Subject: Plug-in rectifier for our 1U power shelf

We build power shelves for telecom sites and need a plug-in rectifier module for them: mains in, isolated -48 V out. Three sit side by side, one of them spare. A technician must swap one by hand, without tools, while the others carry the site. We expect 20,000 a year and a works cost under €110.

Each module delivers 15 A continuously at 53.5 V from 230 V mains, and half power on 120 V. The shelf sets the voltage between 46 and 57 V. Efficiency must be 85% or better. Air enters at the front at up to 40 °C and leaves at the rear at most 25 K warmer. A failed module must not load the bus. The front must show running, warning and fault.

The shelf exists, so these sizes are fixed. Seen from the front:
- The bay is 115 mm wide and 42 mm high inside; bays repeat every 127 mm.
- The module stops against the shelf's front face. Our blind-mate connector's mating plane is 219 mm behind that face, its middle 12.1 mm above the bay floor. The module half is 98 x 11 mm, with mains contacts on the right and DC on the left.
- A key tab, 3 mm wide and 2.5 mm high, stands on the floor 11 mm left of centre, from 201 mm back.
- The front face has an M3 thread 63 mm right of centre, 20.5 mm up.
- The cabinet door leaves 25 mm in front of the shelf.

Keep it under 1.6 kg. Technicians will pull with up to 100 N. Safety is to IEC 62368-1: 6.4 mm creepage from mains to output, 2.5 mm to earth, and nothing live or turning within reach of a 12 mm finger.

Our works machines, moulds, die-casts, presses and folds, and assembles electronics. Extrusions, coatings, rubber and cut sheet come from local firms.

# The design

## 90 W of heat in a 41 mm box

The output is 53.5 V x 15 A = 802 W. The main losses are 46 W in the bridge, three MOSFETs, boost diode, forward diode and output choke, and a further 30 W in the freewheel diode, ORing diode, transformer and boost choke. The fan takes 7 W, and line chokes, copper and small parts the remainder. I plan for 90 W, so efficiency is 802 / 892 = 90%.

Without a fan, the case has about 0.075 m² of skin. At 10 W/m²K it would run 90 / 0.75 = 120 K above the room, so it needs forced air. A 25 K rise takes 90 / (1.13 x 1.005 x 25) = 3.2 l/s; I aim for 20 K, which takes 4.0 l/s.

The case is 114 x 41 mm, which leaves 1 mm of play in the bay's width and 1 mm in its height. Between two 0.91 mm sheets only 39.2 mm remains, too little for a 40 mm fan. A 35 mm fan would fit, but flow goes with the cube of diameter, so it moves two thirds of the air at the same speed. I keep the 40 mm fan, 28 mm deep, and cut the base and cover away around it. Its own frame closes the opening, but for slits of about 2 mm at the corners between its flanges; the air test must include their leak.

## Power runs in a U

Mains and DC both pass through the rear connector, while the coolest air is at the front. A straight front-to-rear power path would need mains wires running the length of the module, past the switching parts. Instead the path turns on the board. Mains enters at the right rear, passes two line chokes and goes forward to the boost choke. It crosses behind the fan to the bulk capacitors at the left front, then returns through the transformer and output choke to the DC blades at the left rear.

The boost stage lets one module accept both 230 V and 120 V. A two-switch forward converter follows. From a 392 V bus and 47:18 turns the secondary sees 150 V, so 57 V needs a duty of 57 / 150 = 0.38, below this circuit's limit of one half.

A Schottky diode in series with the output stops a failed module from loading the bus. It costs 8 W. A controlled MOSFET would lose less but needs its own driver. The efficiency target has room for the diode, and the cost aim decides for it.

## Fins where the air is

The boost and forward heat sinks stand behind the fan with their fins facing each other in its jet. They share one aluminium extrusion, sawn to 64 and 43 mm, which saves a die. Their five fins are 10.5 mm long.

The output sink carries 23 W in air that is already warm, so it gets its own section, with four fins of 28 mm and one of 14 mm. A film flap hangs from the cover 1.5 mm beside those fins and keeps the air from escaping to the right.

The front grille has 700 mm² open and the rear panel 1,160 mm², so the grille is the tighter. Its slots are 3.6 mm wide and the rear holes 5 mm square, both closed to a 12 mm finger.

## A thin steel case

An extruded aluminium tube would need its fan openings, slots and screw holes machined one module at a time. Two stamped channels get them in the die. At 20,000 a year progressive dies are justified, and the cost aim decides for them.

Base, cover and rear panel are 0.91 mm galvanised steel. Base and cover in 1.5 mm sheet would add about 0.3 kg to a 1.4 kg module and break the mass limit. The base's walls step in 0.95 mm, so the cover's skirt lies flush. Heads with a 120° cone are 0.72 mm deep and end within the sheet; a 90° cone of the same diameter would need 1.25 mm.

The board stands on eight 5 mm clinched standoffs. The 1.6 mm board and the 11 mm connector then put the connector's middle at 5 + 1.6 + 5.5 = 12.1 mm. The bulk capacitors' terminals end 1.7 mm above the earthed floor, less than the 2.5 mm required, so a polycarbonate film lines the base. A second film lies under the cover, which is only 2.3 mm above the live heat sinks.

## From the hand to the connector

The handle is a bent 6.35 mm steel rod. A moulded or cast one would need a mould; the rod needs only a bender and a drilling jig. With 100 N at mid-span the bending stress is at most 100 x 82 / 4 / 25.1 = 82 MPa.

Its screws come from behind, through a 1.52 mm front wall and the faceplate. The wall is screwed to the base's sides. A faceplate with its own bent tabs could carry the pull too, but the wall also holds the fan and the lamp board, with all but one of their screws hidden behind the faceplate.

A bought captive screw sits in the faceplate's ear and advances 4 mm into the shelf's thread. A slot 4 mm wide and 10 mm long in the base takes the key tab. The connector's guide sockets open from 4 to 7 mm, so they catch pins up to 1.5 mm off centre. Earth stands 2 mm ahead of the power blades and the signal pins 2 mm behind them, so earth mates first and the signals part first.

## Making and buying

- **Faceplate and front wall:** progressive dies; the faceplate is then powder coated.
- **Films and thermal pads:** steel-rule dies, with the films' flaps folded hot.
- **Main board:** four layers of 2 oz copper for the 15 A path.
- **Bought:** fan, connector, magnetics, semiconductors, bleed resistors, captive screw, lamp clips and fasteners.

## Assembly from the floor up

Standoffs are pressed into the base and the lower film laid over them. The power devices are screwed to their sinks, the board is completed and soldered, then screwed down. Front wall, fan, faceplate, handle and lamp board form one group, which slides on from the front. The rear panel follows, then the cover with its film.

## Check against the brief

| Target | Verdict |
|---|---|
| 15 A at 53.5 V; 46 to 57 V; half power at 120 V | to be tested |
| Efficiency 85% | 90% by the loss budget; to be tested |
| Air rise 25 K | needs 3.2 l/s; the fan gives 11 l/s free; to be tested in the case |
| Failed module must not load the bus | series diode fitted; to be tested |
| Three indications | three lamps fitted; to be tested once the monitor's firmware is written |
| Bay and pitch | met, 114 x 41 mm case in a 115 x 42 mm bay, 126 mm faceplate on a 127 mm pitch |
| Connector, key and M3 thread | met; mating plane 201.5 + 19 - 1.5 = 219 mm behind the shelf's face, middle 12.1 mm up; key slot 11 mm left of centre, from 200 mm back for a tab from 201 mm; screw 63 mm right, 20.5 mm up |
| Door, 25 mm | met; the handle reaches 21.7 mm ahead of the shelf |
| Mass 1.6 kg | 1.4 kg estimated; to be weighed |
| Swap without tools | met, one hand-turned screw and a straight pull |
| Pull of 100 N | to be tested |
| 12 mm finger | to be tested; no opening lets it through, but its rounded tip can enter the connector's 8.6 mm high mouth, where the power blades stand 3 mm back |
| Creepage 6.4 and 2.5 mm | to be checked on the finished board, and the output's isolation tested there |
| Cost €110 | not costed; parts and works time must be priced before release; served by the shared extrusion, stamped case, rod handle and series diode |

A technician may touch those blades just after a pull, when the line filter's capacitors would still hold mains voltage. Two 330 kΩ bleed resistors therefore lie across the mains input, beside the connector. The filter's capacitors aren't in the model yet and must be held to 2 µF in all. From the 358 V peak of 253 V mains, one resistor alone brings that to 60 V in 0.33 x 2 x ln(358 / 60) = 1.2 s, within the 2 s allowed.

The pull is hardest on the front wall at its lamp slot. If all 100 N comes at the handle's left end, 81 N x 13 mm falls almost wholly on the strip above the slot, 6.7 x 1.52 mm, and would bend a flat strip at about 410 MPa, too much for soft galvanised steel. The wall therefore has a flange above the slot, folded back to a depth of 6 mm, which even alone carries this at 81 x 13 / (1.52 x 6² / 6) = 115 MPa. It runs on past the handle's left screw, and the handle sits low enough for the screw's head to clear the fold. The pull has to be tested at that end too. At the fan only 1.75 mm of wall is left above and below the air hole, so there the faceplate and the fan's frame must share the load; the stress in each is still to be worked out.

Other trade-offs remain. Behind the handle there is 13.8 mm, enough for fingertips but not thick gloves. No flap stops air flowing back through a module whose fan has failed; how far that warms its neighbours' inlet air stays open until measured in the shelf. The fan is changed on the bench. The monitor's firmware is still to be written.

design.py (build123d, millimetres) builds the pieces and their assembly, and ends with product, the parts list, where each made piece names the folder of its shop programs. Its other words: bodies: what moves as one, the first standing still; joins: how the copies of a body hold; joints: a tree, each at 0 in the pose drawn; cables: drawn only; order: each copy with the way it comes from, and how far; show: about six seconds of the product at work; part_of: the larger machine; yearly: how many are made in a year; spec: the ratings, loads, sizes and flows of such a product; tools: tool points with their payload. Part 1 of 2:

FILE: design.py
from math import radians, tan

from build123d import *


def about(middle, width):
    return middle - width / 2, middle + width / 2


# Case; x runs across it, y from the front face to the rear
WIDTH, HEIGHT, DEPTH = 114, 41, 211.5
MID = WIDTH / 2
T = 0.91  # 20 gauge steel, galvanised, bent at an inside radius of one thickness
CORNER_R = 0.6
JOGGLE, JOGGLE_Z, JOGGLE_ANGLE, LIP_Z = 0.95, 27.4, 30, 38.5  # the base steps in behind the cover's skirt
SKIRT_Z = 29.5
LUG_Y, LUG_Z, RELIEF, RELIEF_Z, SEAM = 13.5, 36.3, 1.5, 26.2, 0.4  # the base's front lugs stay flush
SIDE_SCREW_Y, SIDE_SCREW_Z = 8.5, (8.7, 31.7)  # the right side mirrors the left
MITRE_Y, MITRE_Z = 8, 7.5  # the walls' lower front corners are cut off
COVER_SCREW_Y, COVER_SCREW_Z = (22, 141), 34.2
PEG_Y, PEG_Z, PEG_D, PEG_H = 134, 32, 2.4, 0.5  # a half-shear locates the cover by a notch in its skirt
SKIRT_NOTCH_Y, SKIRT_NOTCH_Z = (PEG_Y - 1.5, PEG_Y + 1.5), PEG_Z + 1.5
M3, CLEAR_D, HEAD_D, HEAD_CONE, COLLAR_H = 3, 3.4, 5.5, 120, 1  # flush screws in tapped collars; the flat cone ends within the sheet
M3_PITCH, WASHER_T, FLAT_WASHER_T = 0.5, 0.7, 0.5  # a lock washer is captive under each pan head
KEY_X, KEY_L = (44, 48), 10  # a slot in the floor takes the bay's tab, so no other bay or way up fits

# Faceplate and what it carries
FACE_T, FACE_W, FACE_R, EAR_H, POWDER = 1.52, 126, 2, 40.2, 0.06
WALL_T, WALL_COLLAR_H = 1.52, 1.3  # the wall behind it takes the handle's load to the base
FAN_SIZE, FAN_DEPTH, FAN_PITCH, FAN_BORE = 40, 28, 32, 38  # mates with a standard 40 mm fan
FAN_HOLE, FAN_SCREW_D, FAN_CLEAR_D, FAN_HEAD_D, FAN_CONE = 3.5, 4, 4.4, 5.8, 90  # the screws form their thread in the fan's holes
FAN_X, FAN_Y, FAN_Z = 58.5, FACE_T + WALL_T, HEIGHT / 2
FAN_SCREWS = [(FAN_X + i * FAN_PITCH / 2, FAN_Z + k * FAN_PITCH / 2) for i in (1, -1) for k in (1, -1)]
FAN_CUT_W, FAN_CUT_Y = FAN_SIZE + 1, FAN_Y + FAN_DEPTH + 0.6  # the base is cut out like the cover
GRILLE_RINGS, GRILLE_SLOT, SPOKE = (6.1, 11.4, 16.7), 3.6, 1.8
LAMP_X, LAMP_PITCH, LAMP_HOLE, BEZEL_D, LAMP_TIP = 12, 9.2, 6.5, 6.35, 3.5  # the holes allow for the powder coat
LAMPS = [(LAMP_X, HEIGHT / 2 + k * LAMP_PITCH) for k in (1, 0, -1)]
ROD_D, HANDLE_SPAN, HANDLE_OUT, HANDLE_R, HANDLE_Z = 6.35, 82, 17, 6.5, 33.8  # 1/4 inch rod; its screws clear the wall's flange
HANDLE_TAP, HANDLE_DRILL = 6.5, 8
HANDLE_FEET = [(FACE_W / 2 + i * HANDLE_SPAN / 2, HANDLE_Z) for i in (-1, 1)]
CAPTIVE, CAPTIVE_HOLE, CAPTIVE_STROKE, FERRULE_H = ((WIDTH + FACE_W) / 2, HEIGHT / 2), 5.6, 4, 7  # M3, into the shelf's nut
STUDS, STUD_L, STUD_HOLE = [(33, 7), (104, 7)], 8, 4.4  # welded to the back, they earth the plate and clamp its lower edge

# Front wall, rear panel and liners
WALL_TAB_Y, WALL_TAB_Z, WALL_STEP, THROAT_D, BEZEL_ROOM = 14, (3, 38), 5, 36.5, 8
TAB_INSET, WALL_Z = T + 0.1, about(HEIGHT / 2, HEIGHT - 2 * T - 0.4)  # both ends have play in the case
WALL_FLANGE_X, WALL_FLANGE_Z, WALL_FLANGE = (WALL_STEP + RELIEF, 33), 36.5, 6  # it stiffens the strip above the lamp slot
REAR_Y, REAR_INSET, REAR_FLANGE = DEPTH - T, 2.2, 8
REAR_SIDE_Z, REAR_SIDE_RELIEF = (4.5, 25.5), 3.4  # side flanges lap the seams and back the walls
FOOT_X, FOOT_L, FOOT_RELIEF_Z = (49.5, 73.5), 11, 3.4
FOOT_SCREWS = [(x, REAR_Y - 6.5) for x in about(sum(FOOT_X) / 2, 13)]
TAB_W, REAR_LIP_Z, REAR_RELIEF = 10, 37, 2.4  # the cover's rear lip and its screw tabs
TAB_X = about(MID, WIDTH - 2 * REAR_RELIEF - TAB_W)
VENT, VENT_PITCH, VENT_Z, VENT_COLUMNS, VENT_ROWS = 5, 6, 21.8, 17, 3
VENTS = [(MID + (i - VENT_COLUMNS // 2) * VENT_PITCH, VENT_Z + k * VENT_PITCH)
         for k in range(VENT_ROWS) for i in range(VENT_COLUMNS) if k == 0 or 0 < i < VENT_COLUMNS - 1]
LINER_T, LINER_R, LINER_Z, LINER_Y, LINER_GAP = 0.43, 1, 22, (16, 209), 1
LINER_CORNER, LINER_FOOT_X = (4.5, REAR_Y - REAR_FLANGE - LINER_GAP), (KEY_X[0] - LINER_GAP, FOOT_X[1] + LINER_GAP)
LINER_FOOT_Y = REAR_Y - FOOT_L - LINER_GAP
# The top liner's flap holds the fan's jet in the output sink's fins, whose drag turns a third of the air over the
# transformer and the output choke. The lane beside the flap draws its own air across the boost choke
TOP_LINER_X, FLAP_X, FLAP_Y, FLAP_Z, FLAP_RELIEF = 2.5, 75.2, (106, 195), 7.6, 3
RELAY_Y, RELAY_Z = (117, 129.5), 23.5

# Boards
BOARD_T, BOARD_HOLE, LEAD_PLAY, LEAD_L, SNAP_IN_L = 1.6, 3.2, 0.3, 3, 4
STANDOFF_H, STANDOFF_D, STANDOFF_HOLE, CLINCH = 5, 5.4, 5.4, 0.1  # clinched parts are this much over their holes
BOARD_TOP = STANDOFF_H + BOARD_T
BOARD_X, BOARD_Y, BAY_X, BAY_Y = (4, 110), (17, 208.5), (36.5, 80.5), 33.5  # the bay is left for the fan
BOARD_OUTLINE = [(BOARD_X[0], BOARD_Y[0]), (BAY_X[0], BOARD_Y[0]), (BAY_X[0], BAY_Y), (BAY_X[1], BAY_Y), (BAY_X[1], BOARD_Y[0]),
                 (BOARD_X[1], BOARD_Y[0]), (BOARD_X[1], BOARD_Y[1]), (BOARD_X[0], BOARD_Y[1])]
BOARD_R = 1
EARTH_SCREW, CASE_SCREW = (105, 110), (9, 133)  # they tie the mains' earth and the output's noise capacitors to the base
BOARD_SCREWS = [(9, 21.5), (105, 21.5), (59, 86.5), CASE_SCREW, (79.2, 149.5)]
CARD_L, CARD_H, CARD_AT = 44, 26, (58.8, 58)
HEADER_COLUMNS, HEADER_UP, PIN_PITCH, PIN = 6, 4, 2.54, 0.64  # two rows of pins and a bead of glue keep the card upright
LAMP_BOARD, LAMP_BOARD_X = (22, 23), 17.5
LAMP_BOARD_SCREWS = [(23, z) for z in about(HEIGHT / 2, 12)]
FAN_HEADER, LAMP_HEADER, LAMP_BOARD_HEADER = (49, 123), (61.5, 123), (5.5, 0)
FAN_PLUG_PITCH, LAMP_PLUG_PITCH, WIRE_D, SLEEVE_D, HEADER_H = 2.5, 2, 1.1, 3.6, 6
SADDLES, LOOM_Z = [(32, 26), (35, 82.5)], 35.5

PLUG_AT, PLUG_W, PLUG_H, PLUG_FRONT, PLUG_BACK, PLUG_LUG_H, PLUG_PLAY = (MID, 201.5), 98, 11, 19, 6, 4, 0.5
GUIDE_X = 44.5
DC_BLADES, AC_BLADES = [-36.5 + i * 6.35 for i in range(4)], [22 + i * 7.62 for i in range(3)]  # - - + +; live, neutral, earth
SIGNAL_X = [i * PIN_PITCH / 2 for i in (-1, 1)]
PLUG_SCREWS = [(MID + i * GUIDE_X, PLUG_AT[1]) for i in (-1, 1)]
STANDOFFS = [*BOARD_SCREWS, EARTH_SCREW, *PLUG_SCREWS]

# Heat sinks: the devices lie on the face x = 0, the fins point to +x
SPINE, SINK_FOOT_H, SINK_TAP, SINK_DRILL = 4.5, 9, 5.5, 6.5
SINK_FOOT, SINK_STEP_H = (1.5, 8.5), 3  # the foot stands back, 2.9 or more from the devices' copper
FIN_T, FIN_PITCH, FIN_R = 1.3, 4.8, 0.5
FINS, OUTPUT_FINS = (10.5,) * 5, (14, 28, 28, 28, 28)  # lengths; the output sink fills its duct
DEVICE_PITCH, DEVICE_Z, PAD_T, PAD_Z = 21, 18.5, 0.5, (2, 28)
SINK_HOLES = [(sum(SINK_FOOT) / 2, y) for y in about(0, DEVICE_PITCH)]
FIRST_FIN = DEVICE_Z - 1.5 * FIN_PITCH
SINK_H = FIRST_FIN + (len(FINS) - 1) * FIN_PITCH + FIN_T / 2
SINKS = {"boost": (80, 68, 180, 3), "forward": (41, 57.5, 0, 2), "output": (41, 162, 0, 3)}  # x, y, turn, devices
TO247_T, TO247_PITCH, BRIDGE_T, LEAD_X = 5, 5.45, 3.5, -PAD_T - 2.4

# Leaded parts: lead diameter, and (x, y) of the leads of each terminal
LEADS = {
    "MOSFET": (1.3, [[(LEAD_X, i * TO247_PITCH)] for i in (1, 0, -1)]),
    "diode": (1.3, [[(LEAD_X, i * TO247_PITCH)] for i in (1, -1)]),
    "bridge": (1.2, [[(LEAD_X, i * PIN_PITCH)] for i in (3, 1, -1, -3)]),
    "main transformer": (1.3, [[(7.5, -17.5)], [(-2.5, -17.5)], [(7.5, 17.5), (12.5, 17.5)], [(-7.5, 17.5), (-12.5, 17.5)]]),
    "bias transformer": (0.7, [[(x, -7.5)] for x in (-7, -2, 3.5, 7)] + [[(x, 7.5)] for x in (-3.5, 3.5)]),
    "gate transformer": (0.7, [[(x, y)] for x in (4, -4) for y in (-3.5, 3.5)]),
    "power choke": (1.8, [[(x, y) for y in (-2.5, 2.5)] for x in (-6, 6)]),
    "line choke": (1, [[(x, y)] for y in (-7.5, 7.5) for x in (-5, 5)]),
    "bulk capacitor": (1.7, [[(0, y)] for y in (-5, 5)]),
    "header": (0.7, [[(HEADER_UP + k * PIN_PITCH, (i - (HEADER_COLUMNS - 1) / 2) * PIN_PITCH)] for i in range(HEADER_COLUMNS) for k in (0, 1)]),
    "connector": (0.9, [[(x, k * PIN_PITCH / 2) for x in blades for k in (-3, -1, 1, 3)]
                        for blades in (*zip(AC_BLADES), DC_BLADES[2:], DC_BLADES[:2])]
                  + [[(x, k * PIN_PITCH / 2)] for k in (-3, -1) for x in SIGNAL_X]),
    "LED": (0.6, [[(i * PIN_PITCH / 2, 0)] for i in (-1, 1)]),
    "bleed resistor": (0.7, [[(i * 2.5 * PIN_PITCH, 0)] for i in (-1, 1)]),
}


def device_rows(devices):
    return [(i - (devices - 1) / 2) * DEVICE_PITCH for i in range(devices)]


def sink_length(devices):
    return devices * DEVICE_PITCH + 1


def on_board(x, y, turn=0):
    return Location((x, y, BOARD_TOP), turn)


def on_sink(sink, seat=None):
    *place, devices = SINKS[sink]
    return on_board(*place) * Pos(0, 0 if seat is None else device_rows(devices)[seat])


PLACED = {  # reference on the main board: lead pattern, place
    "BR1": ("bridge", on_sink("boost", 0)), "Q1": ("MOSFET", on_sink("boost", 1)), "D1": ("diode", on_sink("boost", 2)),
    "Q2": ("MOSFET", on_sink("forward", 1)), "Q3": ("MOSFET", on_sink("forward", 0)),
    "D2": ("diode", on_sink("output", 0)), "D3": ("diode", on_sink("output", 1)), "D4": ("diode", on_sink("output", 2)),
    "T1": ("main transformer", on_board(23, 107)), "T2": ("gate transformer", on_board(47, 86)),
    "T3": ("bias transformer", on_board(54.5, 109.5)),
    "L1": ("line choke", on_board(94, 162, 90)), "L2": ("line choke", on_board(94, 137, 90)),
    "L3": ("power choke", on_board(98, 46)), "L4": ("power choke", on_board(22, 146, 180)),
    "C1": ("bulk capacitor", on_board(17.5, 38.5)), "C2": ("bulk capacitor", on_board(17.5, 64.5)),
    "R1": ("bleed resistor", on_board(88, 186.5)), "R2": ("bleed resistor", on_board(88, 192)),
    "J1": ("connector", on_board(*PLUG_AT)), "J2": ("header", on_board(CARD_AT[0] + BOARD_T, CARD_AT[1])),
}
SINK_SCREWS = [tuple((on_sink(name) * Pos(at)).position)[:2] for name in SINKS for at in SINK_HOLES]
CARD_LEADS = [(y, x) for [(x, y)] in LEADS["header"][1]]
LAMP_SEATS = [(x - LAMP_BOARD_X, z - HEIGHT / 2) for x, z in LAMPS]
LAMP_BOARD_HOLES = [(x - LAMP_BOARD_X, z - HEIGHT / 2) for x, z in LAMP_BOARD_SCREWS]

ON_FLOOR, HANGING = (Align.CENTER, Align.CENTER, Align.MIN), (Align.CENTER, Align.CENTER, Align.MAX)


def seat(x, y, z, out):
    """The place of a screw's head, which looks along out."""
    return Plane((x, y, z), z_dir=out).location


def facing_front(points, y=0):
    return [seat(x, y, z, (0, -1, 0)) for x, z in points]


def facing_down(points, z=0):
    return [seat(x, y, z, (0, 0, -1)) for x, y in points]


def on_both_sides(y, heights, inset=0):
    return [seat(MID + i * (MID - inset), y, z, (i, 0, 0)) for i in (-1, 1) for z in heights]


def on_skirts(inset=0):
    return [place for y in COVER_SCREW_Y for place in on_both_sides(y, [COVER_SCREW_Z], inset)]


def on_rear_tabs(inset=0):
    return [seat(x, DEPTH - inset, COVER_SCREW_Z, (0, 1, 0)) for x in TAB_X]


def span(x, y, z, mode=Mode.ADD):
    """A block between two limits on each axis."""
    with Locations([(sum(x) / 2, sum(y) / 2, sum(z) / 2)]):
        Box(abs(x[1] - x[0]), abs(y[1] - y[0]), abs(z[1] - z[0]), mode=mode)


def cut_out(plane, u, v):
    """A punched window or notch with round corners, right through the piece."""
    with BuildSketch(plane) as outline, Locations((sum(u) / 2, sum(v) / 2)):
        RectangleRounded(u[1] - u[0], v[1] - v[0], CORNER_R)
    extrude(outline.sketch, DEPTH, both=True, mode=Mode.SUBTRACT)


def mirrored(points):
    return points + [(WIDTH - x, v) for x, v in reversed(points)]


def bent_section(points, t=T, radius=T):
    """The section of a bent sheet, from the corners of its middle line."""
    with BuildSketch() as section:
        with BuildLine():
            FilletPolyline(*points, radius=radius + t / 2)
        trace(line_width=t)
    return section.sketch


def cone_depth(d, hole, cone):
    return (d - hole) / 2 / tan(radians(cone / 2))


def countersink(seats, d=HEAD_D, hole=CLEAR_D, cone=HEAD_CONE):
    with Locations(*seats):
        Cone(hole / 2, d / 2, cone_depth(d, hole, cone), align=HANGING, mode=Mode.SUBTRACT)
        Cylinder(hole / 2, FACE_T, align=HANGING, mode=Mode.SUBTRACT)


def tapped_collars(seats, t=T, height=COLLAR_H):
    with Locations(*seats):
        Cylinder((M3 + t) / 2, t + height, align=HANGING)
        Cylinder(M3 / 2, t + height, align=HANGING, mode=Mode.SUBTRACT)


def pierce(seats, d):
    with Locations(*seats):
        Cylinder(d / 2, 2 * BOARD_T, mode=Mode.SUBTRACT)


def make_base():
    step_top = JOGGLE_Z + JOGGLE / tan(radians(JOGGLE_ANGLE))
    wall = [(T / 2 + JOGGLE, LIP_Z), (T / 2 + JOGGLE, step_top), (T / 2, JOGGLE_Z), (T / 2, T / 2)]
    with BuildPart() as base:
        extrude(Plane.XZ.offset(-DEPTH) * bent_section(mirrored(wall)), DEPTH - FACE_T, dir=(0, -1, 0))
        span((0, WIDTH), (0, LUG_Y + RELIEF / 2), (RELIEF_Z, HEIGHT), Mode.SUBTRACT)
        for x in (0, WIDTH - T):
            span((x, x + T), (FACE_T, LUG_Y), (RELIEF_Z, LUG_Z))
        cut_out(Plane.YZ, (LUG_Y, LUG_Y + RELIEF), (RELIEF_Z, HEIGHT))
        cut_out(Plane.XY, about(FAN_X, FAN_CUT_W), (0, FAN_CUT_Y))
        cut_out(Plane.XY, KEY_X, about(DEPTH, 2 * KEY_L))
        with BuildSketch(Plane.YZ, Plane.YZ.offset(WIDTH - 2 * T)):
            Polygon((FACE_T, 0), (MITRE_Y, 0), (MITRE_Y, 2 * T), (FACE_T, MITRE_Z), align=None)
        extrude(amount=2 * T, mode=Mode.SUBTRACT)
        with Locations(on_both_sides(PEG_Y, [PEG_Z], JOGGLE - PEG_H)):
            Cylinder(PEG_D / 2, PEG_H, align=HANGING)
        with Locations(on_both_sides(PEG_Y, [PEG_Z], JOGGLE - PEG_H + T)):
            Cylinder(PEG_D / 2, PEG_H, align=HANGING, mode=Mode.SUBTRACT)
        countersink(on_both_sides(SIDE_SCREW_Y, SIDE_SCREW_Z) + facing_down(FOOT_SCREWS))
        tapped_collars(on_skirts(JOGGLE))
        pierce(facing_down(STANDOFFS), STANDOFF_HOLE)
    return base.part


def make_cover():
    top, root = HEIGHT - T / 2, DEPTH - REAR_RELIEF
    channel = bent_section(mirrored([(T / 2, SKIRT_Z), (T / 2, top)]))
    lip = bent_section([(root, top), (DEPTH - T / 2, top), (DEPTH - T / 2, REAR_LIP_Z)])
    with BuildPart() as cover:
        extrude(Plane.XZ.offset(-root) * channel, root - FACE_T, dir=(0, -1, 0))
        cut_out(Plane.XY, about(FAN_X, FAN_CUT_W), (0, FAN_CUT_Y))
        cut_out(Plane.YZ, (0, LUG_Y + SEAM), (0, LUG_Z + SEAM))
        cut_out(Plane.YZ, SKIRT_NOTCH_Y, (0, SKIRT_NOTCH_Z))
        extrude(Plane.YZ.offset(MID) * lip, MID - REAR_RELIEF, both=True)
        for x in TAB_X:
            span(about(x, TAB_W), (REAR_Y, DEPTH), (SKIRT_Z, REAR_LIP_Z))
        countersink(on_skirts() + on_rear_tabs())
    return cover.part


def make_grille():
    with BuildSketch() as grille:
        for r in reversed(GRILLE_RINGS):
            Circle(r + GRILLE_SLOT / 2)
            Circle(r - GRILLE_SLOT / 2, mode=Mode.SUBTRACT)
        for angle in (45, -45):
            Rectangle(FAN_SIZE, SPOKE, rotation=angle, mode=Mode.SUBTRACT)
        fillet(grille.vertices().filter_by(lambda v: abs(v.Y) > SPOKE), CORNER_R)
    return grille.sketch


def make_faceplate():
    with BuildPart() as plate:
        with BuildSketch(Plane.XZ) as face:
            Polygon((0, 0), (FACE_W, 0), (FACE_W, EAR_H), (WIDTH + 1, EAR_H), (WIDTH, HEIGHT), (0, HEIGHT), align=None)
            fillet(face.vertices().filter_by(lambda v: abs(v.X - WIDTH) > 2), FACE_R)
            with Locations((FAN_X, FAN_Z)):
                add(make_grille(), mode=Mode.SUBTRACT)
        extrude(amount=-FACE_T)
        pierce(facing_front(LAMPS), LAMP_HOLE)
        pierce(facing_front(HANDLE_FEET), CLEAR_D)
        pierce(facing_front([CAPTIVE]), CAPTIVE_HOLE)
        countersink(facing_front(FAN_SCREWS[:1]), FAN_HEAD_D, FAN_CLEAR_D, FAN_CONE)
    return plate.part


def make_front_wall():  # the fan's bracket
    x = TAB_INSET + WALL_T / 2
    channel = bent_section(mirrored([(x, WALL_TAB_Y), (x, FACE_T + WALL_T / 2)]), WALL_T, WALL_T)
    y, top = FACE_T + WALL_T / 2, WALL_Z[1] - WALL_T / 2
    flange = bent_section([(y, WALL_FLANGE_Z), (y, top), (FACE_T + WALL_FLANGE, top)], WALL_T, WALL_T)
    with BuildPart() as wall:
        extrude(Plane.XY.offset(WALL_TAB_Z[0]) * channel, WALL_TAB_Z[1] - WALL_TAB_Z[0], dir=(0, 0, 1))
        span((WALL_STEP, WIDTH - WALL_STEP), (FACE_T, FAN_Y), WALL_Z)
        cut_out(Plane.XZ, (WALL_FLANGE_X[0] - RELIEF, WALL_FLANGE_X[1] + RELIEF), (WALL_FLANGE_Z, HEIGHT))
        extrude(Plane.YZ.offset(WALL_FLANGE_X[0]) * flange, WALL_FLANGE_X[1] - WALL_FLANGE_X[0], dir=(1, 0, 0))
        span(about(FAN_X, FAN_SIZE), (FACE_T, FAN_Y), about(FAN_Z, FAN_SIZE))
        pierce(facing_front([(FAN_X, FAN_Z)], FACE_T), THROAT_D)
        with BuildSketch(Plane.XZ), Locations(LAMPS[1]):
            SlotCenterToCenter(2 * LAMP_PITCH, BEZEL_ROOM, rotation=90)
        extrude(amount=-FAN_Y, mode=Mode.SUBTRACT)
        pierce(facing_front(HANDLE_FEET, FACE_T), CLEAR_D)
        pierce(facing_front(FAN_SCREWS[:1], FACE_T), FAN_CLEAR_D)
        pierce(facing_front(STUDS, FACE_T), STUD_HOLE)
        pierce(facing_front(LAMP_BOARD_SCREWS, FACE_T), STANDOFF_HOLE)
        countersink(facing_front(FAN_SCREWS[1:], FACE_T), FAN_HEAD_D, FAN_CLEAR_D, FAN_CONE)
        tapped_collars(on_both_sides(SIDE_SCREW_Y, SIDE_SCREW_Z, TAB_INSET), WALL_T, WALL_COLLAR_H)
    return wall.part

def make_rear_panel():
    y, top = REAR_Y - T / 2, HEIGHT - 1.5 * T
    web = bent_section([(y, T), (y, top), (REAR_Y - REAR_FLANGE, top)])
    foot = bent_section([(REAR_Y - FOOT_L, 1.5 * T), (y, 1.5 * T), (y, FOOT_RELIEF_Z)])
    sides = bent_section(mirrored([(TAB_INSET + T / 2, REAR_Y - REAR_FLANGE), (TAB_INSET + T / 2, y)]))
    with BuildPart() as panel:
        extrude(Plane.YZ.offset(MID) * web, MID - REAR_INSET, both=True)
        for x in (0, WIDTH):
            cut_out(Plane.XZ, about(x, 2 * REAR_SIDE_RELIEF), (0, REAR_SIDE_Z[1] + RELIEF))
        extrude(Plane.XY.offset(REAR_SIDE_Z[0]) * sides, REAR_SIDE_Z[1] - REAR_SIDE_Z[0], dir=(0, 0, 1))
        cut_out(Plane.XZ, (KEY_X[0], FOOT_X[1] + RELIEF), (0, FOOT_RELIEF_Z))
        extrude(Plane.YZ.offset(FOOT_X[0]) * foot, FOOT_X[1] - FOOT_X[0], dir=(1, 0, 0))
        with BuildSketch(Plane.XZ.offset(-REAR_Y)):
            with Locations((MID, BOARD_TOP + PLUG_H / 2)):
                RectangleRounded(PLUG_W + 2 * PLUG_PLAY, PLUG_H + 2 * PLUG_PLAY, CORNER_R)
            with Locations(VENTS):
                RectangleRounded(VENT, VENT, CORNER_R)
        extrude(amount=T, mode=Mode.SUBTRACT)
        tapped_collars(on_rear_tabs(T) + facing_down(FOOT_SCREWS, T))
    return panel.part


def make_handle():
    half = HANDLE_SPAN / 2
    with BuildPart() as handle:
        with BuildLine():
            FilletPolyline((-half, 0), (-half, -HANDLE_OUT), (half, -HANDLE_OUT), (half, 0), radius=HANDLE_R)
        with BuildSketch(Plane.XZ), Locations((-half, 0)):
            Circle(ROD_D / 2)
        sweep()
        with Locations(*[seat(x, 0, 0, (0, 1, 0)) for x in (-half, half)]):
            Hole(M3 / 2, HANDLE_TAP)
    return handle.part

def make_liner():
    inset = T + LINER_T / 2
    channel = bent_section(mirrored([(inset, LINER_Z), (inset, inset)]), LINER_T, LINER_R)
    with BuildPart() as liner:
        extrude(Plane.XZ.offset(-LINER_Y[1]) * channel, LINER_Y[1] - LINER_Y[0], dir=(0, -1, 0))
        cut_out(Plane.XY, about(FAN_X, FAN_SIZE + 2 * LINER_GAP), (0, FAN_CUT_Y))
        cut_out(Plane.XY, LINER_FOOT_X, (LINER_FOOT_Y, DEPTH))
        for x in (0, WIDTH):
            cut_out(Plane.XY, about(x, 2 * LINER_CORNER[0]), (LINER_CORNER[1], DEPTH))
        pierce(facing_down(STANDOFFS), STANDOFF_D + LINER_GAP / 2)
    return liner.part


def make_top_liner():  # stuck under the cover
    z = HEIGHT - T - LINER_T / 2
    duct = bent_section([(TOP_LINER_X, z), (FLAP_X, z), (FLAP_X, FLAP_Z)], LINER_T, LINER_R)
    with BuildPart() as liner:
        extrude(Plane.XZ.offset(-FLAP_Y[1]) * duct, FLAP_Y[1] - FLAP_Y[0], dir=(0, -1, 0))
        span((TOP_LINER_X, WIDTH - TOP_LINER_X), (LINER_Y[0], FLAP_Y[0]), about(z, LINER_T))
        cut_out(Plane.XY, (FLAP_X - FLAP_RELIEF, WIDTH), (FLAP_Y[0] - FLAP_RELIEF, FLAP_Y[0]))
        cut_out(Plane.XY, about(FAN_X, FAN_CUT_W), (0, FAN_CUT_Y))
        cut_out(Plane.YZ, RELAY_Y, (0, RELAY_Z))
    return liner.part


def sink_section(fins):
    """Corners of the extrusion, as (x, z)."""
    heel, toe = SINK_FOOT
    corners = [(0, SINK_STEP_H), (heel, SINK_STEP_H), (heel, 0), (toe, 0), (toe, SINK_FOOT_H), (SPINE, SINK_FOOT_H)]
    for i, length in enumerate(fins):
        low, high = FIRST_FIN + i * FIN_PITCH - FIN_T / 2, FIRST_FIN + i * FIN_PITCH + FIN_T / 2
        corners += [(SPINE, low), (SPINE + length, low), (SPINE + length, high), (SPINE, high)]
    with BuildSketch() as section:
        Polygon(*corners[:-1], (0, SINK_H), align=None)
        fillet(section.vertices(), FIN_R)
    return section.sketch


def make_sink(devices, fins=FINS):
    with BuildPart() as sink:
        extrude(Plane.XZ * sink_section(fins), sink_length(devices) / 2, both=True)
        with Locations(*[seat(0, y, DEVICE_Z, (-1, 0, 0)) for y in device_rows(devices)]):
            Hole(M3 / 2)
        with Locations(facing_down(SINK_HOLES)):
            Hole(M3 / 2, SINK_TAP)
    return sink.part


def make_pad(devices):
    with BuildPart() as pad:
        span((-PAD_T, 0), about(0, sink_length(devices)), PAD_Z)
        pierce([seat(0, y, DEVICE_Z, (-1, 0, 0)) for y in device_rows(devices)], BOARD_HOLE)
    return pad.part


def lead_points(kind):
    return [at for terminal in LEADS[kind][1] for at in terminal]


def make_main_board():
    with BuildPart() as board:
        with BuildSketch() as outline:
            Polygon(*BOARD_OUTLINE, align=None)
            fillet(outline.vertices(), BOARD_R)
            with Locations(STANDOFFS + SINK_SCREWS + SADDLES):
                Circle(BOARD_HOLE / 2, mode=Mode.SUBTRACT)
            for kind, place in PLACED.values():
                with Locations([tuple((place * Pos(at)).position)[:2] for at in lead_points(kind)]):
                    Circle((LEADS[kind][0] + LEAD_PLAY) / 2, mode=Mode.SUBTRACT)
        extrude(amount=BOARD_T)
    return board.part


def make_control_card():
    with BuildPart() as card:
        with BuildSketch():
            RectangleRounded(CARD_L, CARD_H, BOARD_R, align=(Align.CENTER, Align.MIN))
        extrude(amount=BOARD_T)
        pierce(CARD_LEADS, LEADS["header"][0] + LEAD_PLAY)
    return card.part


def make_lamp_board():
    with BuildPart() as board:
        with BuildSketch():
            RectangleRounded(*LAMP_BOARD, BOARD_R)
        extrude(amount=BOARD_T)
        pierce(LAMP_BOARD_HOLES, BOARD_HOLE)
        pierce([(x + u, y) for x, y in LAMP_SEATS for u, _ in lead_points("LED")], LEADS["LED"][0] + LEAD_PLAY)
    return board.part


# Bought parts, as plain outlines
def add_leads(kind, shoulder=0, length=LEAD_L):
    d = LEADS[kind][0]
    with Locations(lead_points(kind)):
        Cylinder(d / 2, length, align=HANGING)
        if shoulder:
            Box(d, d + 2 * LEAD_PLAY, shoulder, align=ON_FLOOR)


def make_device(kind, width=16, height=21, thickness=TO247_T):  # TO-247, or the flat bridge
    with BuildPart() as device:
        span((-PAD_T - thickness, -PAD_T), about(0, width), (4, 4 + height))
        with Locations(seat(0, 0, DEVICE_Z, (1, 0, 0))):
            Hole(3.6 / 2)
        add_leads(kind, shoulder=4)
    return device.part


def make_transformer(kind, width, length, core, coil_d):
    axis_z, rail = coil_d / 2 + 2, max(y for _, y in lead_points(kind))
    with BuildPart() as transformer:
        with Locations((0, 0, axis_z)):
            Box(width, length, core)
            Box(coil_d + 1, length - core, core, mode=Mode.SUBTRACT)
            Cylinder(coil_d / 2, length - core, rotation=(90, 0, 0))
        with Locations((0, -rail), (0, rail)):
            Box(width, core / 2, axis_z, align=ON_FLOOR)
        add_leads(kind)
    return transformer.part


def make_choke(kind, d, width):
    with BuildPart() as choke:
        with BuildSketch(Plane.XY.offset(d / 2 + 1)), Locations((0, d / 3)):
            RectangleRounded(width, d / 3, d / 8)
        revolve(axis=Axis((0, 0, d / 2 + 1), (1, 0, 0)))
        Box(width, 0.8 * d, 2, align=ON_FLOOR)
        add_leads(kind)
    return choke.part


def make_bulk_capacitor(d=25, height=30):
    with BuildPart() as capacitor:
        Cylinder(d / 2, height, align=ON_FLOOR)
        fillet(capacitor.edges().filter_by(GeomType.CIRCLE), 1)
        add_leads("bulk capacitor", length=SNAP_IN_L)
    return capacitor.part


def make_bleed_resistor(d=4, length=9):
    z = d / 2 + 0.5
    with BuildPart() as resistor:
        with Locations((0, 0, z)):
            Cylinder(d / 2, length, rotation=(0, 90, 0))
            Cylinder(LEADS["bleed resistor"][0] / 2, 5 * PIN_PITCH, rotation=(0, 90, 0))
        add_leads("bleed resistor", shoulder=z + 0.5)
    return resistor.part


def make_header():
    with BuildPart() as header:
        span((0, PIN_PITCH), about(0, HEADER_COLUMNS * PIN_PITCH), (0, HEADER_UP + 1.5 * PIN_PITCH))
        for y, z in CARD_LEADS:
            span((-LEAD_L, z), about(y, PIN), about(z, PIN))
            span(about(z, PIN), about(y, PIN), (-LEAD_L, z + PIN / 2))
    return header.part


def make_saddle():  # a barbed foot, a stem, and a window for both looms that is slit at the top
    r, z, room, rim = BOARD_HOLE / 2 - 0.1, LOOM_Z - BOARD_TOP, SLEEVE_D + 0.4, 1
    with BuildPart() as saddle:
        with BuildSketch(Plane.XZ):
            Polygon((0, z - room / 2), (r, z - room / 2), (r, 1), (2 * r, 1), (2 * r, 0), (r, 0), (r, -BOARD_T), (r + 0.5, -BOARD_T),
                    (1, -BOARD_T - 2), (0, -BOARD_T - 2), align=None)
        revolve()
        Box(3 * r, 1.2, BOARD_T + 2, align=HANGING, mode=Mode.SUBTRACT)
        with BuildSketch(Plane.XZ), Locations((0, z)):
            SlotOverall(SLEEVE_D + room + 2 * rim, room + 2 * rim)
            SlotOverall(SLEEVE_D + room, room, mode=Mode.SUBTRACT)
            Rectangle(0.5, room, align=(Align.CENTER, Align.MIN), mode=Mode.SUBTRACT)
        extrude(amount=r + 0.2, both=True)
    return saddle.part


def make_connector():
    floor, z = PLUG_FRONT - 9, PLUG_H / 2
    with BuildPart() as plug:
        with BuildSketch(Plane.XZ.offset(PLUG_BACK)):
            RectangleRounded(PLUG_W, PLUG_H, CORNER_R, align=(Align.CENTER, Align.MIN))
        extrude(amount=-PLUG_BACK - PLUG_FRONT)
        for x in (-GUIDE_X, GUIDE_X):  # screw lugs, and funnelled sockets for the shelf's guide pins
            span(about(x, 9), (-PLUG_BACK, 4.5), (PLUG_LUG_H, PLUG_H), Mode.SUBTRACT)
            with Locations((x, 0)):
                Hole(BOARD_HOLE / 2)
            with Locations(seat(x, PLUG_FRONT, z, (0, 1, 0))):
                CounterSinkHole(2, 3.5, 12, 90)
        for first, last in ((DC_BLADES[0], SIGNAL_X[1]), (AC_BLADES[0], AC_BLADES[2])):
            span((first - 2.5, last + 2.5), (floor, PLUG_FRONT), (1.2, PLUG_H - 1.2), Mode.SUBTRACT)
        for x in DC_BLADES + AC_BLADES:  # earth stands foremost, the signal pins furthest back
            span(about(x, 1), (floor, floor + (8 if x == AC_BLADES[2] else 6)), about(z, 6))
        with Locations([(x, floor + 2, z + k * PIN_PITCH / 2) for x in SIGNAL_X for k in (-1, 1)]):
            Box(PIN, 4, PIN)
        add_leads("connector")
    return plug.part


def make_fan_frame():  # the air enters at z = 0 and leaves toward -z
    flange, hub_d = 3.5, 20
    with BuildPart() as frame:
        with BuildSketch(Plane.XY.offset(-flange), Plane.XY.offset(-FAN_DEPTH)):
            RectangleRounded(FAN_SIZE, FAN_SIZE, 2)
        extrude(amount=flange)
        with BuildSketch():
            Circle(FAN_SIZE / 2 + 1)
            Rectangle(FAN_SIZE, FAN_SIZE, mode=Mode.INTERSECT)
            with GridLocations(FAN_PITCH, FAN_PITCH, 2, 2):
                Circle(FAN_HOLE)
        extrude(amount=-FAN_DEPTH)
        Hole(FAN_BORE / 2)
        with GridLocations(FAN_PITCH, FAN_PITCH, 2, 2):
            Hole(FAN_HOLE / 2)
        with Locations((0, 0, -FAN_DEPTH)):
            Cylinder(hub_d / 2, 6, align=ON_FLOOR)
            Cylinder(4, 20, align=ON_FLOOR)
            for angle in (45, -45):
                Box(FAN_SIZE, 1.5, 4, rotation=(0, 0, angle), align=ON_FLOOR)
    return frame.part


def make_fan_rotor():  # flat blades, and the bearings left inside
    with BuildPart() as rotor:
        with Locations((0, 0, -11.5)):
            with PolarLocations(13, 5):
                Box(12, 19, 1, rotation=(50, 0, 0))
            Cylinder(FAN_BORE / 2 - 0.6, 20, mode=Mode.INTERSECT)
            Cylinder(10, 19)
        with Locations((0, 0, -FAN_DEPTH)):
            Cylinder(4.1, 20.1, align=ON_FLOOR, mode=Mode.SUBTRACT)
    return rotor.part


def cross_recess(z, size):
    with BuildPart() as recess:
        with Locations((0, 0, z)):
            for angle in (0, 90):
                Box(size, size / 4, size, rotation=(0, 0, angle), align=HANGING)
            Cone(size / 8, size / 2, size / 2, align=HANGING, mode=Mode.INTERSECT)
    return recess.part


def make_sunk_screw(d, length, head_d, cone):  # low head, for thin sheet
    with BuildPart() as screw:
        Cone(d / 2, head_d / 2, cone_depth(head_d, d, cone), align=HANGING)
        Cylinder(d / 2, length, align=HANGING)
        add(cross_recess(0, 3), mode=Mode.SUBTRACT)
    return screw.part


def make_pan_screw(length, washers=WASHER_T):  # ISO 7045 M3 head on captive washers, which are drawn flat and as one with it
    with BuildPart() as screw:
        Cylinder(2.8, washers + 2.4, align=ON_FLOOR)
        fillet(screw.edges().sort_by(Axis.Z)[-1], 1.2)
        Cylinder(M3 / 2, length - washers, align=HANGING)
        add(cross_recess(washers + 2.4, 3), mode=Mode.SUBTRACT)
    return screw.part


def make_wafer_screw(length=6, head_h=1.3):  # it stands no further out of the board than the leads
    with BuildPart() as screw:
        Cylinder(M3, head_h, align=ON_FLOOR)
        Cylinder(M3 / 2, length, align=HANGING)
        add(cross_recess(head_h, 3), mode=Mode.SUBTRACT)
    return screw.part


def make_stud():
    with BuildPart() as stud:
        Cylinder(2, 0.8, align=ON_FLOOR)
        Cylinder(M3 / 2, STUD_L, align=ON_FLOOR)
    return stud.part


def make_earth_nut():  # ISO 4032 M3 on a captive toothed washer, which is drawn flat and as one with it
    with BuildPart() as nut:
        with BuildSketch():
            RegularPolygon(5.5 / 2, 6, major_radius=False)
        extrude(amount=WASHER_T + 2.4)
        Cylinder(3.3, WASHER_T, align=ON_FLOOR)
        Hole(M3 / 2)
    return nut.part


def make_standoff():  # its hexagon head and groove, into which the sheet flows, are drawn as a tight band
    with BuildPart() as standoff:
        Cylinder(STANDOFF_D / 2, STANDOFF_H, align=HANGING)
        Cylinder((STANDOFF_HOLE + CLINCH) / 2, T, align=HANGING)
        Hole(M3 / 2)
    return standoff.part


def make_ferrule():
    with BuildPart() as ferrule:
        Cylinder(3.8, FERRULE_H, align=ON_FLOOR)
        Cylinder((CAPTIVE_HOLE + CLINCH) / 2, FACE_T, align=HANGING)
        Hole(M3 / 2 + 0.05)
    return ferrule.part


def make_captive_screw(d=9.5, top=13):
    with BuildPart() as screw:
        with Locations((0, 0, top)):
            Cylinder(d / 2, top - CAPTIVE_STROKE, align=HANGING)
            chamfer(screw.edges().filter_by(GeomType.CIRCLE), 0.6)
            with PolarLocations(d / 2, 30):
                Box(0.4, 0.4, top, rotation=(0, 0, 45), align=HANGING, mode=Mode.SUBTRACT)
        Cylinder(3.85, FERRULE_H + CAPTIVE_STROKE, align=ON_FLOOR, mode=Mode.SUBTRACT)
        with Locations((0, 0, top)):
            Cylinder(M3 / 2, top + FACE_T, align=HANGING)
        add(cross_recess(top, 4), mode=Mode.SUBTRACT)
    return screw.part


def make_bezel():  # panel clip for a 5 mm lamp: four barbed fingers, which latch behind the coated plate
    r, bore, barb, grip, rear = BEZEL_D / 2, 2.55, LAMP_HOLE / 2 + 0.4, FACE_T + 3 * POWDER, LAMP_TIP - 7.6
    with BuildPart() as bezel:
        with BuildSketch(Plane.XZ):
            Polygon((bore, 1.8), (3.3, 1.8), (4.2, 0.7), (4.2, 0), (r, 0), (r, -grip), (barb, -grip), (r - 0.2, rear), (bore, rear), align=None)
        revolve()
        for angle in (0, 90):
            Box(10, 0.8, 5, rotation=(0, 0, angle), align=HANGING, mode=Mode.SUBTRACT)
    return bezel.part


def make_led():
    tip = LAMP_TIP + FACE_T + STANDOFF_H
    with BuildPart() as led:
        with Locations((0, 0, tip - 8.6)):
            Cylinder(2.5, 8.6, align=ON_FLOOR)
            fillet(led.edges().sort_by(Axis.Z)[-1], 2.4)
            Cylinder(2.9, 1, align=ON_FLOOR)
        add_leads("LED", shoulder=tip - 8.6)
    return led.part


if __name__ == "__main__":
    long_pad, short_pad = make_pad(3), make_pad(2)
    mosfet, diode, bridge = make_device("MOSFET"), make_device("diode"), make_device("bridge", 22, 18.5, BRIDGE_T)
    power_choke, line_choke, capacitor = make_choke("power choke", 30, 17), make_choke("line choke", 24, 14), make_bulk_capacitor()
    bleeder = make_bleed_resistor()
    case_screw, fan_screw = make_sunk_screw(M3, 4, HEAD_D, HEAD_CONE), make_sunk_screw(FAN_SCREW_D, 12, FAN_HEAD_D, FAN_CONE)
    pan = {length: make_pan_screw(length) for length in (6, 8, 10)}
    device_screw, sink_screw = make_pan_screw(12, WASHER_T + FLAT_WASHER_T), make_wafer_screw()
    standoff, bezel, led, saddle, stud, nut = make_standoff(), make_bezel(), make_led(), make_saddle(), make_stud(), make_earth_nut()
    at = {ref: place for ref, (_, place) in PLACED.items()}
    fan_at, captive_at = Pos(FAN_X, FAN_Y, FAN_Z) * Rot(90, 0, 0), facing_front([CAPTIVE])[0]
    lamp_board_y = FACE_T + STANDOFF_H + BOARD_T
    lamp_board_at = Pos(LAMP_BOARD_X, lamp_board_y, HEIGHT / 2) * Rot(90, 0, 0)
    device_screws = [place * seat(-PAD_T - (BRIDGE_T if kind == "bridge" else TO247_T), 0, DEVICE_Z, (-1, 0, 0))
                     for kind, place in PLACED.values() if kind in ("bridge", "MOSFET", "diode")]
    case_screws = on_both_sides(SIDE_SCREW_Y, SIDE_SCREW_Z) + facing_down(FOOT_SCREWS) + on_skirts() + on_rear_tabs()
    assembly = Compound(children=[
        Pos() * make_base(),  # Base-1
        Pos() * make_cover(),  # Cover-1
        Pos() * make_faceplate(),  # Faceplate-1
        Pos() * make_front_wall(),  # Front wall-1
        Pos() * make_rear_panel(),  # Rear panel-1
        Pos() * make_liner(),  # Liner-1
        Pos() * make_top_liner(),  # Top liner-1
        Pos(FACE_W / 2, 0, HANDLE_Z) * make_handle(),  # Handle-1
        captive_at * make_ferrule(),  # Captive ferrule-1
        captive_at * make_captive_screw(),  # Captive screw-1
        fan_at * make_fan_frame(),  # Fan frame-1
        fan_at * make_fan_rotor(),  # Fan rotor-1
        *[place * bezel for place in facing_front(LAMPS)],  # Bezel
        lamp_board_at * make_lamp_board(),  # Lamp board-1
        lamp_board_at * Pos(*LAMP_SEATS[0], BOARD_T) * led,  # Run LED-1
        lamp_board_at * Pos(*LAMP_SEATS[1], BOARD_T) * led,  # Warning LED-1
        lamp_board_at * Pos(*LAMP_SEATS[2], BOARD_T) * led,  # Fault LED-1
        Pos(0, 0, STANDOFF_H) * make_main_board(),  # Main board-1
        Plane((*CARD_AT, BOARD_TOP), x_dir=(0, 1, 0), z_dir=(1, 0, 0)).location * make_control_card(),  # Control card-1
        at["J2"] * make_header(),  # Card header-1
        at["J1"] * make_connector(),  # Rear connector-1
        on_sink("boost") * make_sink(3),  # Long heat sink-1
        on_sink("forward") * make_sink(2),  # Short heat sink-1

        on_sink("output") * make_sink(3, OUTPUT_FINS),  # Output heat sink-1
        *[on_sink(name) * long_pad for name in ("boost", "output")],  # Long thermal pad
        on_sink("forward") * short_pad,  # Short thermal pad-1
        at["BR1"] * bridge,  # Bridge rectifier-1
        *[at[ref] * mosfet for ref in ("Q1", "Q2", "Q3")],  # MOSFET
        at["D1"] * diode,  # Boost diode-1
        at["D2"] * diode,  # Forward diode-1
        at["D3"] * diode,  # Freewheel diode-1
        at["D4"] * diode,  # ORing diode-1
        at["T1"] * make_transformer("main transformer", 35, 42, 11, 25),  # Main transformer-1
        at["T2"] * make_transformer("gate transformer", 11, 10, 3, 7),  # Gate transformer-1
        at["T3"] * make_transformer("bias transformer", 16, 17, 5, 11),  # Bias transformer-1
        *[at[ref] * line_choke for ref in ("L1", "L2")],  # Line choke
        at["L3"] * power_choke,  # Boost choke-1
        at["L4"] * power_choke,  # Output choke-1
        *[at[ref] * capacitor for ref in ("C1", "C2")],  # Bulk capacitor
        *[at[ref] * bleeder for ref in ("R1", "R2")],  # Bleed resistor
        *[on_board(x, y) * saddle for x, y in SADDLES],  # Wire saddle
        *[seat(x, FACE_T, z, (0, 1, 0)) * stud for x, z in STUDS],  # Earth stud
        *[seat(x, FAN_Y, z, (0, 1, 0)) * nut for x, z in STUDS],  # Earth nut
        *[place * standoff for place in facing_down(STANDOFFS) + facing_front(LAMP_BOARD_SCREWS, FACE_T)],  # Standoff
        *[place * case_screw for place in case_screws],  # Case screw
        *[place * fan_screw for place in facing_front(FAN_SCREWS[:1]) + facing_front(FAN_SCREWS[1:], FACE_T)],  # Fan screw
        *[seat(x, FAN_Y, z, (0, 1, 0)) * pan[8] for x, z in HANDLE_FEET],  # Handle screw
        Pos(*EARTH_SCREW, BOARD_TOP) * pan[6],  # Earth screw-1
        *[Pos(x, y, BOARD_TOP) * pan[6] for x, y in BOARD_SCREWS],  # Board screw
        *[seat(x, lamp_board_y, z, (0, 1, 0)) * pan[6] for x, z in LAMP_BOARD_SCREWS],  # Board screw
        *[Pos(x, y, BOARD_TOP + PLUG_LUG_H) * pan[10] for x, y in PLUG_SCREWS],  # Connector screw
        *[place * sink_screw for place in facing_down(SINK_SCREWS, STANDOFF_H)],  # Sink screw
        *[place * device_screw for place in device_screws],  # Device screw
    ])


def copies(piece, first, last=None):
    """Names of copies: 1 to first, or first to last."""
    return [f"{piece}-{i}" for i in (range(first, last + 1) if last else range(1, first + 1))]


def made(folder, material, finish):
    return {"folder": folder, "material": material, "finish": finish}


def bought(name, material, finish, grams, **more):
    return {"bought": name, "material": material, "finish": finish, "grams": grams, **more}


def thread(male, start, end, d=M3, pitch=M3_PITCH):
    return [{"male": male, "d": d, "pitch": pitch, "from": [0, 0, start], "to": [0, 0, end]}]

def pan_screw(length, washer="spring", washers=WASHER_T):
    return bought(f"pan screw M3 x {length}, captive {washer} washer, cross recess", "steel", "zinc steel", 0.8,
                  threads=thread(True, 0, washers - length))


def put(names, way, travel):
    return {"put": names if isinstance(names, list) else [names], "from": way, "travel": travel}


def sink_group(name, sink, pad, devices, screws, side):
    return {"group": name, "steps": [{"put": [sink]}, put(pad, side, 10), put(devices, side, 10), put(screws, side, 15)]}


def loom(start, way, spread, lane, header, pitch, colours):
    """Four wires to a header on the main board. From end to end they lie in a glass and silicone sleeve (4 kV, 200 C), which is
    reinforced insulation by itself and is held in the saddles; the plugs are left off"""
    def run(u=0, v=0):
        return [*(["case", [x + u, y, LOOM_Z + v], BACK] for x, y in lane), ["case", [header[0] + u, header[1] + v, BOARD_TOP + 2 * HEADER_H], DOWN]]

    (x, y, z), corners = start, [(u, v) for u in about(0, WIRE_D) for v in about(0, WIRE_D)]
    wires = [{"d": WIRE_D, "finish": f"{colour} plastic", "through": [
        ["case", [x + k * spread, y, z], way], *run(u, v), ["case", [header[0] + k * pitch, header[1], BOARD_TOP + HEADER_H], DOWN]]}
        for k, (u, v), colour in zip((-1.5, -0.5, 0.5, 1.5), corners, colours)]
    return wires + [{"d": SLEEVE_D, "finish": "black rubber", "through": [["case", list(start), way], *run()]}]


UP, DOWN, FRONT, BACK, LEFT, RIGHT = [0, 0, 1], [0, 0, -1], [0, -1, 0], [0, 1, 0], [-1, 0, 0], [1, 0, 0]
GALVANISED = "galvanised steel DX51D"
FAN = "fan 40 x 28 12 V 7 W 24 CFM 350 Pa, ball bearings, PWM and tacho"
CAPTIVE_UNIT = "captive panel screw M3, sprung, knurled knob, press-in ferrule"
LEDS = ["Run LED-1", "Warning LED-1", "Fault LED-1"]
DEVICES = ["Bridge rectifier-1", "MOSFET-1", "Boost diode-1", "MOSFET-2", "MOSFET-3", "Forward diode-1", "Freewheel diode-1", "ORing diode-1"]
HEAVY = ["Main transformer-1", "Boost choke-1", "Output choke-1", *copies("Bulk capacitor", 2)]
WOUND_AND_BULK = HEAVY + ["Gate transformer-1", "Bias transformer-1", *copies("Line choke", 2)]

product = {
    "name": "Plug-in rectifier module, -48 V 15 A",
    "yearly": 20000,
    "pieces": {
        "Base": made("base", GALVANISED, "zinc steel"),
        "Cover": made("cover", GALVANISED, "zinc steel"),
        "Faceplate": made("faceplate", "steel DC01", "#6c666d paint"),
        "Front wall": made("front_wall", GALVANISED, "zinc steel"),
        "Rear panel": made("rear_panel", GALVANISED, "zinc steel"),
        "Liner": made("liner", "PC V0", "white plastic"),
        "Top liner": made("top_liner", "PC V0", "white plastic"),
        "Handle": made("handle", "cold-heading steel C10C", "chrome"),
        "Long heat sink": made("long_heat_sink", "aluminium 6063-T6", "aluminium"),
        "Short heat sink": made("short_heat_sink", "aluminium 6063-T6", "aluminium"),
        "Output heat sink": made("output_heat_sink", "aluminium 6063-T6", "aluminium"),
        # The pads are ceramic-filled, 1.5 W/m K and 4 kV
        "Long thermal pad": made("long_thermal_pad", "silicone", "grey rubber"),
        "Short thermal pad": made("short_thermal_pad", "silicone", "grey rubber"),
        "Main board": made("main_board", "FR4", "green plastic"),
        "Control card": made("control_card", "FR4", "green plastic"),
        "Lamp board": made("lamp_board", "FR4", "green plastic"),
        "Fan frame": bought(FAN, "PBT-GF30 V0", "black plastic", 35),
        "Fan rotor": bought(FAN, "PBT-GF30 V0", "black plastic", 15),
        "Captive ferrule": bought(CAPTIVE_UNIT, "steel", "nickel", 2),
        "Captive screw": bought(CAPTIVE_UNIT, "steel", "nickel", 4, hosted=True, threads=thread(True, CAPTIVE_STROKE, -FACE_T)),
        "Bezel": bought("panel clip for 5 mm LED", "PA6 V0", "black plastic", 0.1, flexible=True),
        "Run LED": bought("LED 5 mm green 2 V 20 mA, clear lens", "epoxy", "clear", 0.3),
        "Warning LED": bought("LED 5 mm yellow 2 V 20 mA, clear lens", "epoxy", "clear", 0.3),
        "Fault LED": bought("LED 5 mm red 2 V 20 mA, clear lens", "epoxy", "clear", 0.3),
        "Card header": bought("right-angle pin header 2 x 6, 2.54", "brass", "black plastic", 1),
        "Rear connector": bought("blind-mate blade connector, 3 AC 250 V 16 A, 4 DC 25 A, 4 signal", "PBT-GF30 V0", "black plastic", 35),
        "Bridge rectifier": bought("bridge rectifier GBU 800 V 15 A, 7 W loss", "epoxy", "black plastic", 4),
        "MOSFET": bought("MOSFET TO-247 600 V 0.16 ohm, 8 W loss", "epoxy", "black plastic", 6),
        "Boost diode": bought("SiC Schottky diode TO-247 650 V 10 A, 4 W loss", "epoxy", "black plastic", 6),
        "Forward diode": bought("ultrafast diode TO-247, two leads, 300 V 30 A, 6 W loss", "epoxy", "black plastic", 6),
        "Freewheel diode": bought("ultrafast diode DO-247, two leads, 400 V 30 A 24 ns, 9 W loss", "epoxy", "black plastic", 6),
        "ORing diode": bought("Schottky diode TO-247, two leads, 200 V 60 A, 8 W loss", "epoxy", "black plastic", 6),
        "Main transformer": bought("forward transformer EER35, 47:18 turns, reinforced insulation, 8 W loss", "ferrite", "#d8b83a plastic", 95),
        "Gate transformer": bought("gate-drive transformer 1:1.3", "ferrite", "#d8b83a plastic", 3),
        "Bias transformer": bought("flyback transformer EF16, 15 V and 18 V, reinforced insulation", "ferrite", "#d8b83a plastic", 9),
        "Line choke": bought("common-mode choke 2 x 3 mH 10 A", "ferrite", "copper", 25),
        "Boost choke": bought("powder toroid choke 400 uH 10 A, 5 W loss", "ferrite", "copper", 60),
        "Output choke": bought("powder toroid choke 60 uH 16 A, 5 W loss", "ferrite", "copper", 60),
        "Bulk capacitor": bought("snap-in capacitor 220 uF 450 V 105 C, 25 x 30, 4 mm terminals", "aluminium", "#4a2a24 plastic", 24),
        "Bleed resistor": bought("high-voltage resistor 330 kohm 5% 0.5 W 3.5 kV, axial", "epoxy", "#8fb0c8 plastic", 0.5),
        "Wire saddle": bought("push-mount wire saddle on a stem, 32 high", "PA6 V0", "white plastic", 0.4, flexible=True),
        "Earth stud": bought("weld stud M3 x 8, small flange", "steel", "copper", 0.4, threads=thread(True, 1.2, STUD_L)),
        "Earth nut": bought("nut M3, captive toothed washer", "steel", "zinc steel", 0.5, threads=thread(False, 0, WASHER_T + 2.4)),
        "Standoff": bought("self-clinching standoff M3 x 5 for thin sheet", "steel", "zinc steel", 0.6, threads=thread(False, 0, -STANDOFF_H)),
        "Case screw": bought("countersunk screw M3 x 4, 120 degree head for thin sheet, cross recess, locking patch", "steel", "zinc steel", 0.3,
                             threads=thread(True, -cone_depth(HEAD_D, M3, HEAD_CONE), -4)),
        "Fan screw": bought("countersunk thread-forming fan screw 4 x 12, small head, cross recess", "steel", "zinc steel", 1,
                            threads=thread(True, -1, -12, FAN_SCREW_D, -1.4)),
        "Handle screw": pan_screw(8),
        "Earth screw": pan_screw(6, "toothed"),
        "Board screw": pan_screw(6),
        "Sink screw": bought("wafer-head screw M3 x 6, cross recess, locking patch", "steel", "zinc steel", 0.5, threads=thread(True, 0, -6)),
        "Connector screw": pan_screw(10),
        "Device screw": pan_screw(12, "spring washer and flat", WASHER_T + FLAT_WASHER_T),
    },
    "bodies": {"case": ["Base-1"], "rotor": ["Fan rotor-1"], "knob": ["Captive screw-1"]},
    "joins": [
        # Standoffs and ferrule are clinched: the sheet flows into their grooves
        *[[name, "Base-1", "press"] for name in copies("Standoff", 8)],
        *[[name, "Front wall-1", "press"] for name in copies("Standoff", 9, 10)],
        ["Captive ferrule-1", "Faceplate-1", "press"],
        *[[name, "Faceplate-1", "snap"] for name in copies("Bezel", 3)],
        *[[name, "Lamp board-1", "solder"] for name in LEDS],
        *[[name, "Main board-1", "solder"] for name in DEVICES + WOUND_AND_BULK + copies("Bleed resistor", 2) + ["Rear connector-1", "Card header-1"]],
        *[[name, "Main board-1", "glue"] for name in HEAVY + ["Control card-1"]],
        *[[name, "Main board-1", "snap"] for name in copies("Wire saddle", 2)],
        *[[name, "Faceplate-1", "weld"] for name in copies("Earth stud", 2)],
        ["Top liner-1", "Cover-1", "glue"],
        ["Card header-1", "Control card-1", "solder"],
    ],
    "joints": [
        {"name": "fan", "type": "hinge", "on": "case", "moves": "rotor", "at": [FAN_X, FAN_Y, FAN_Z], "axis": FRONT},
        # The screw's spring lies in the bought unit, and the shelf's nut ties its turn to its slide
        {"name": "lock", "type": "turn-slide", "on": "case", "moves": "knob", "at": [CAPTIVE[0], 0, CAPTIVE[1]], "axis": BACK,
         "range": [0, CAPTIVE_STROKE]},
    ],
    "cables": loom((FAN_X - FAN_SIZE / 2, FAN_Y + FAN_DEPTH - 2, LOOM_Z), [-1, 1, 0], 0.4,
                   [(SADDLES[1][0] + SLEEVE_D / 2, y) for y in (FAN_CUT_Y + 4, SADDLES[1][1])],
                   FAN_HEADER, FAN_PLUG_PITCH, ["black", "red", "yellow", "blue"])
    + loom((LAMP_BOARD_X + LAMP_BOARD_HEADER[0], FACE_T + STANDOFF_H + BOARD_T + HEADER_H, HEIGHT / 2), [0, 1, 1], LAMP_PLUG_PITCH,
           [SADDLES[0], (SADDLES[1][0] - SLEEVE_D / 2, SADDLES[1][1])], LAMP_HEADER, LAMP_PLUG_PITCH, ["white", "green", "yellow", "red"]),
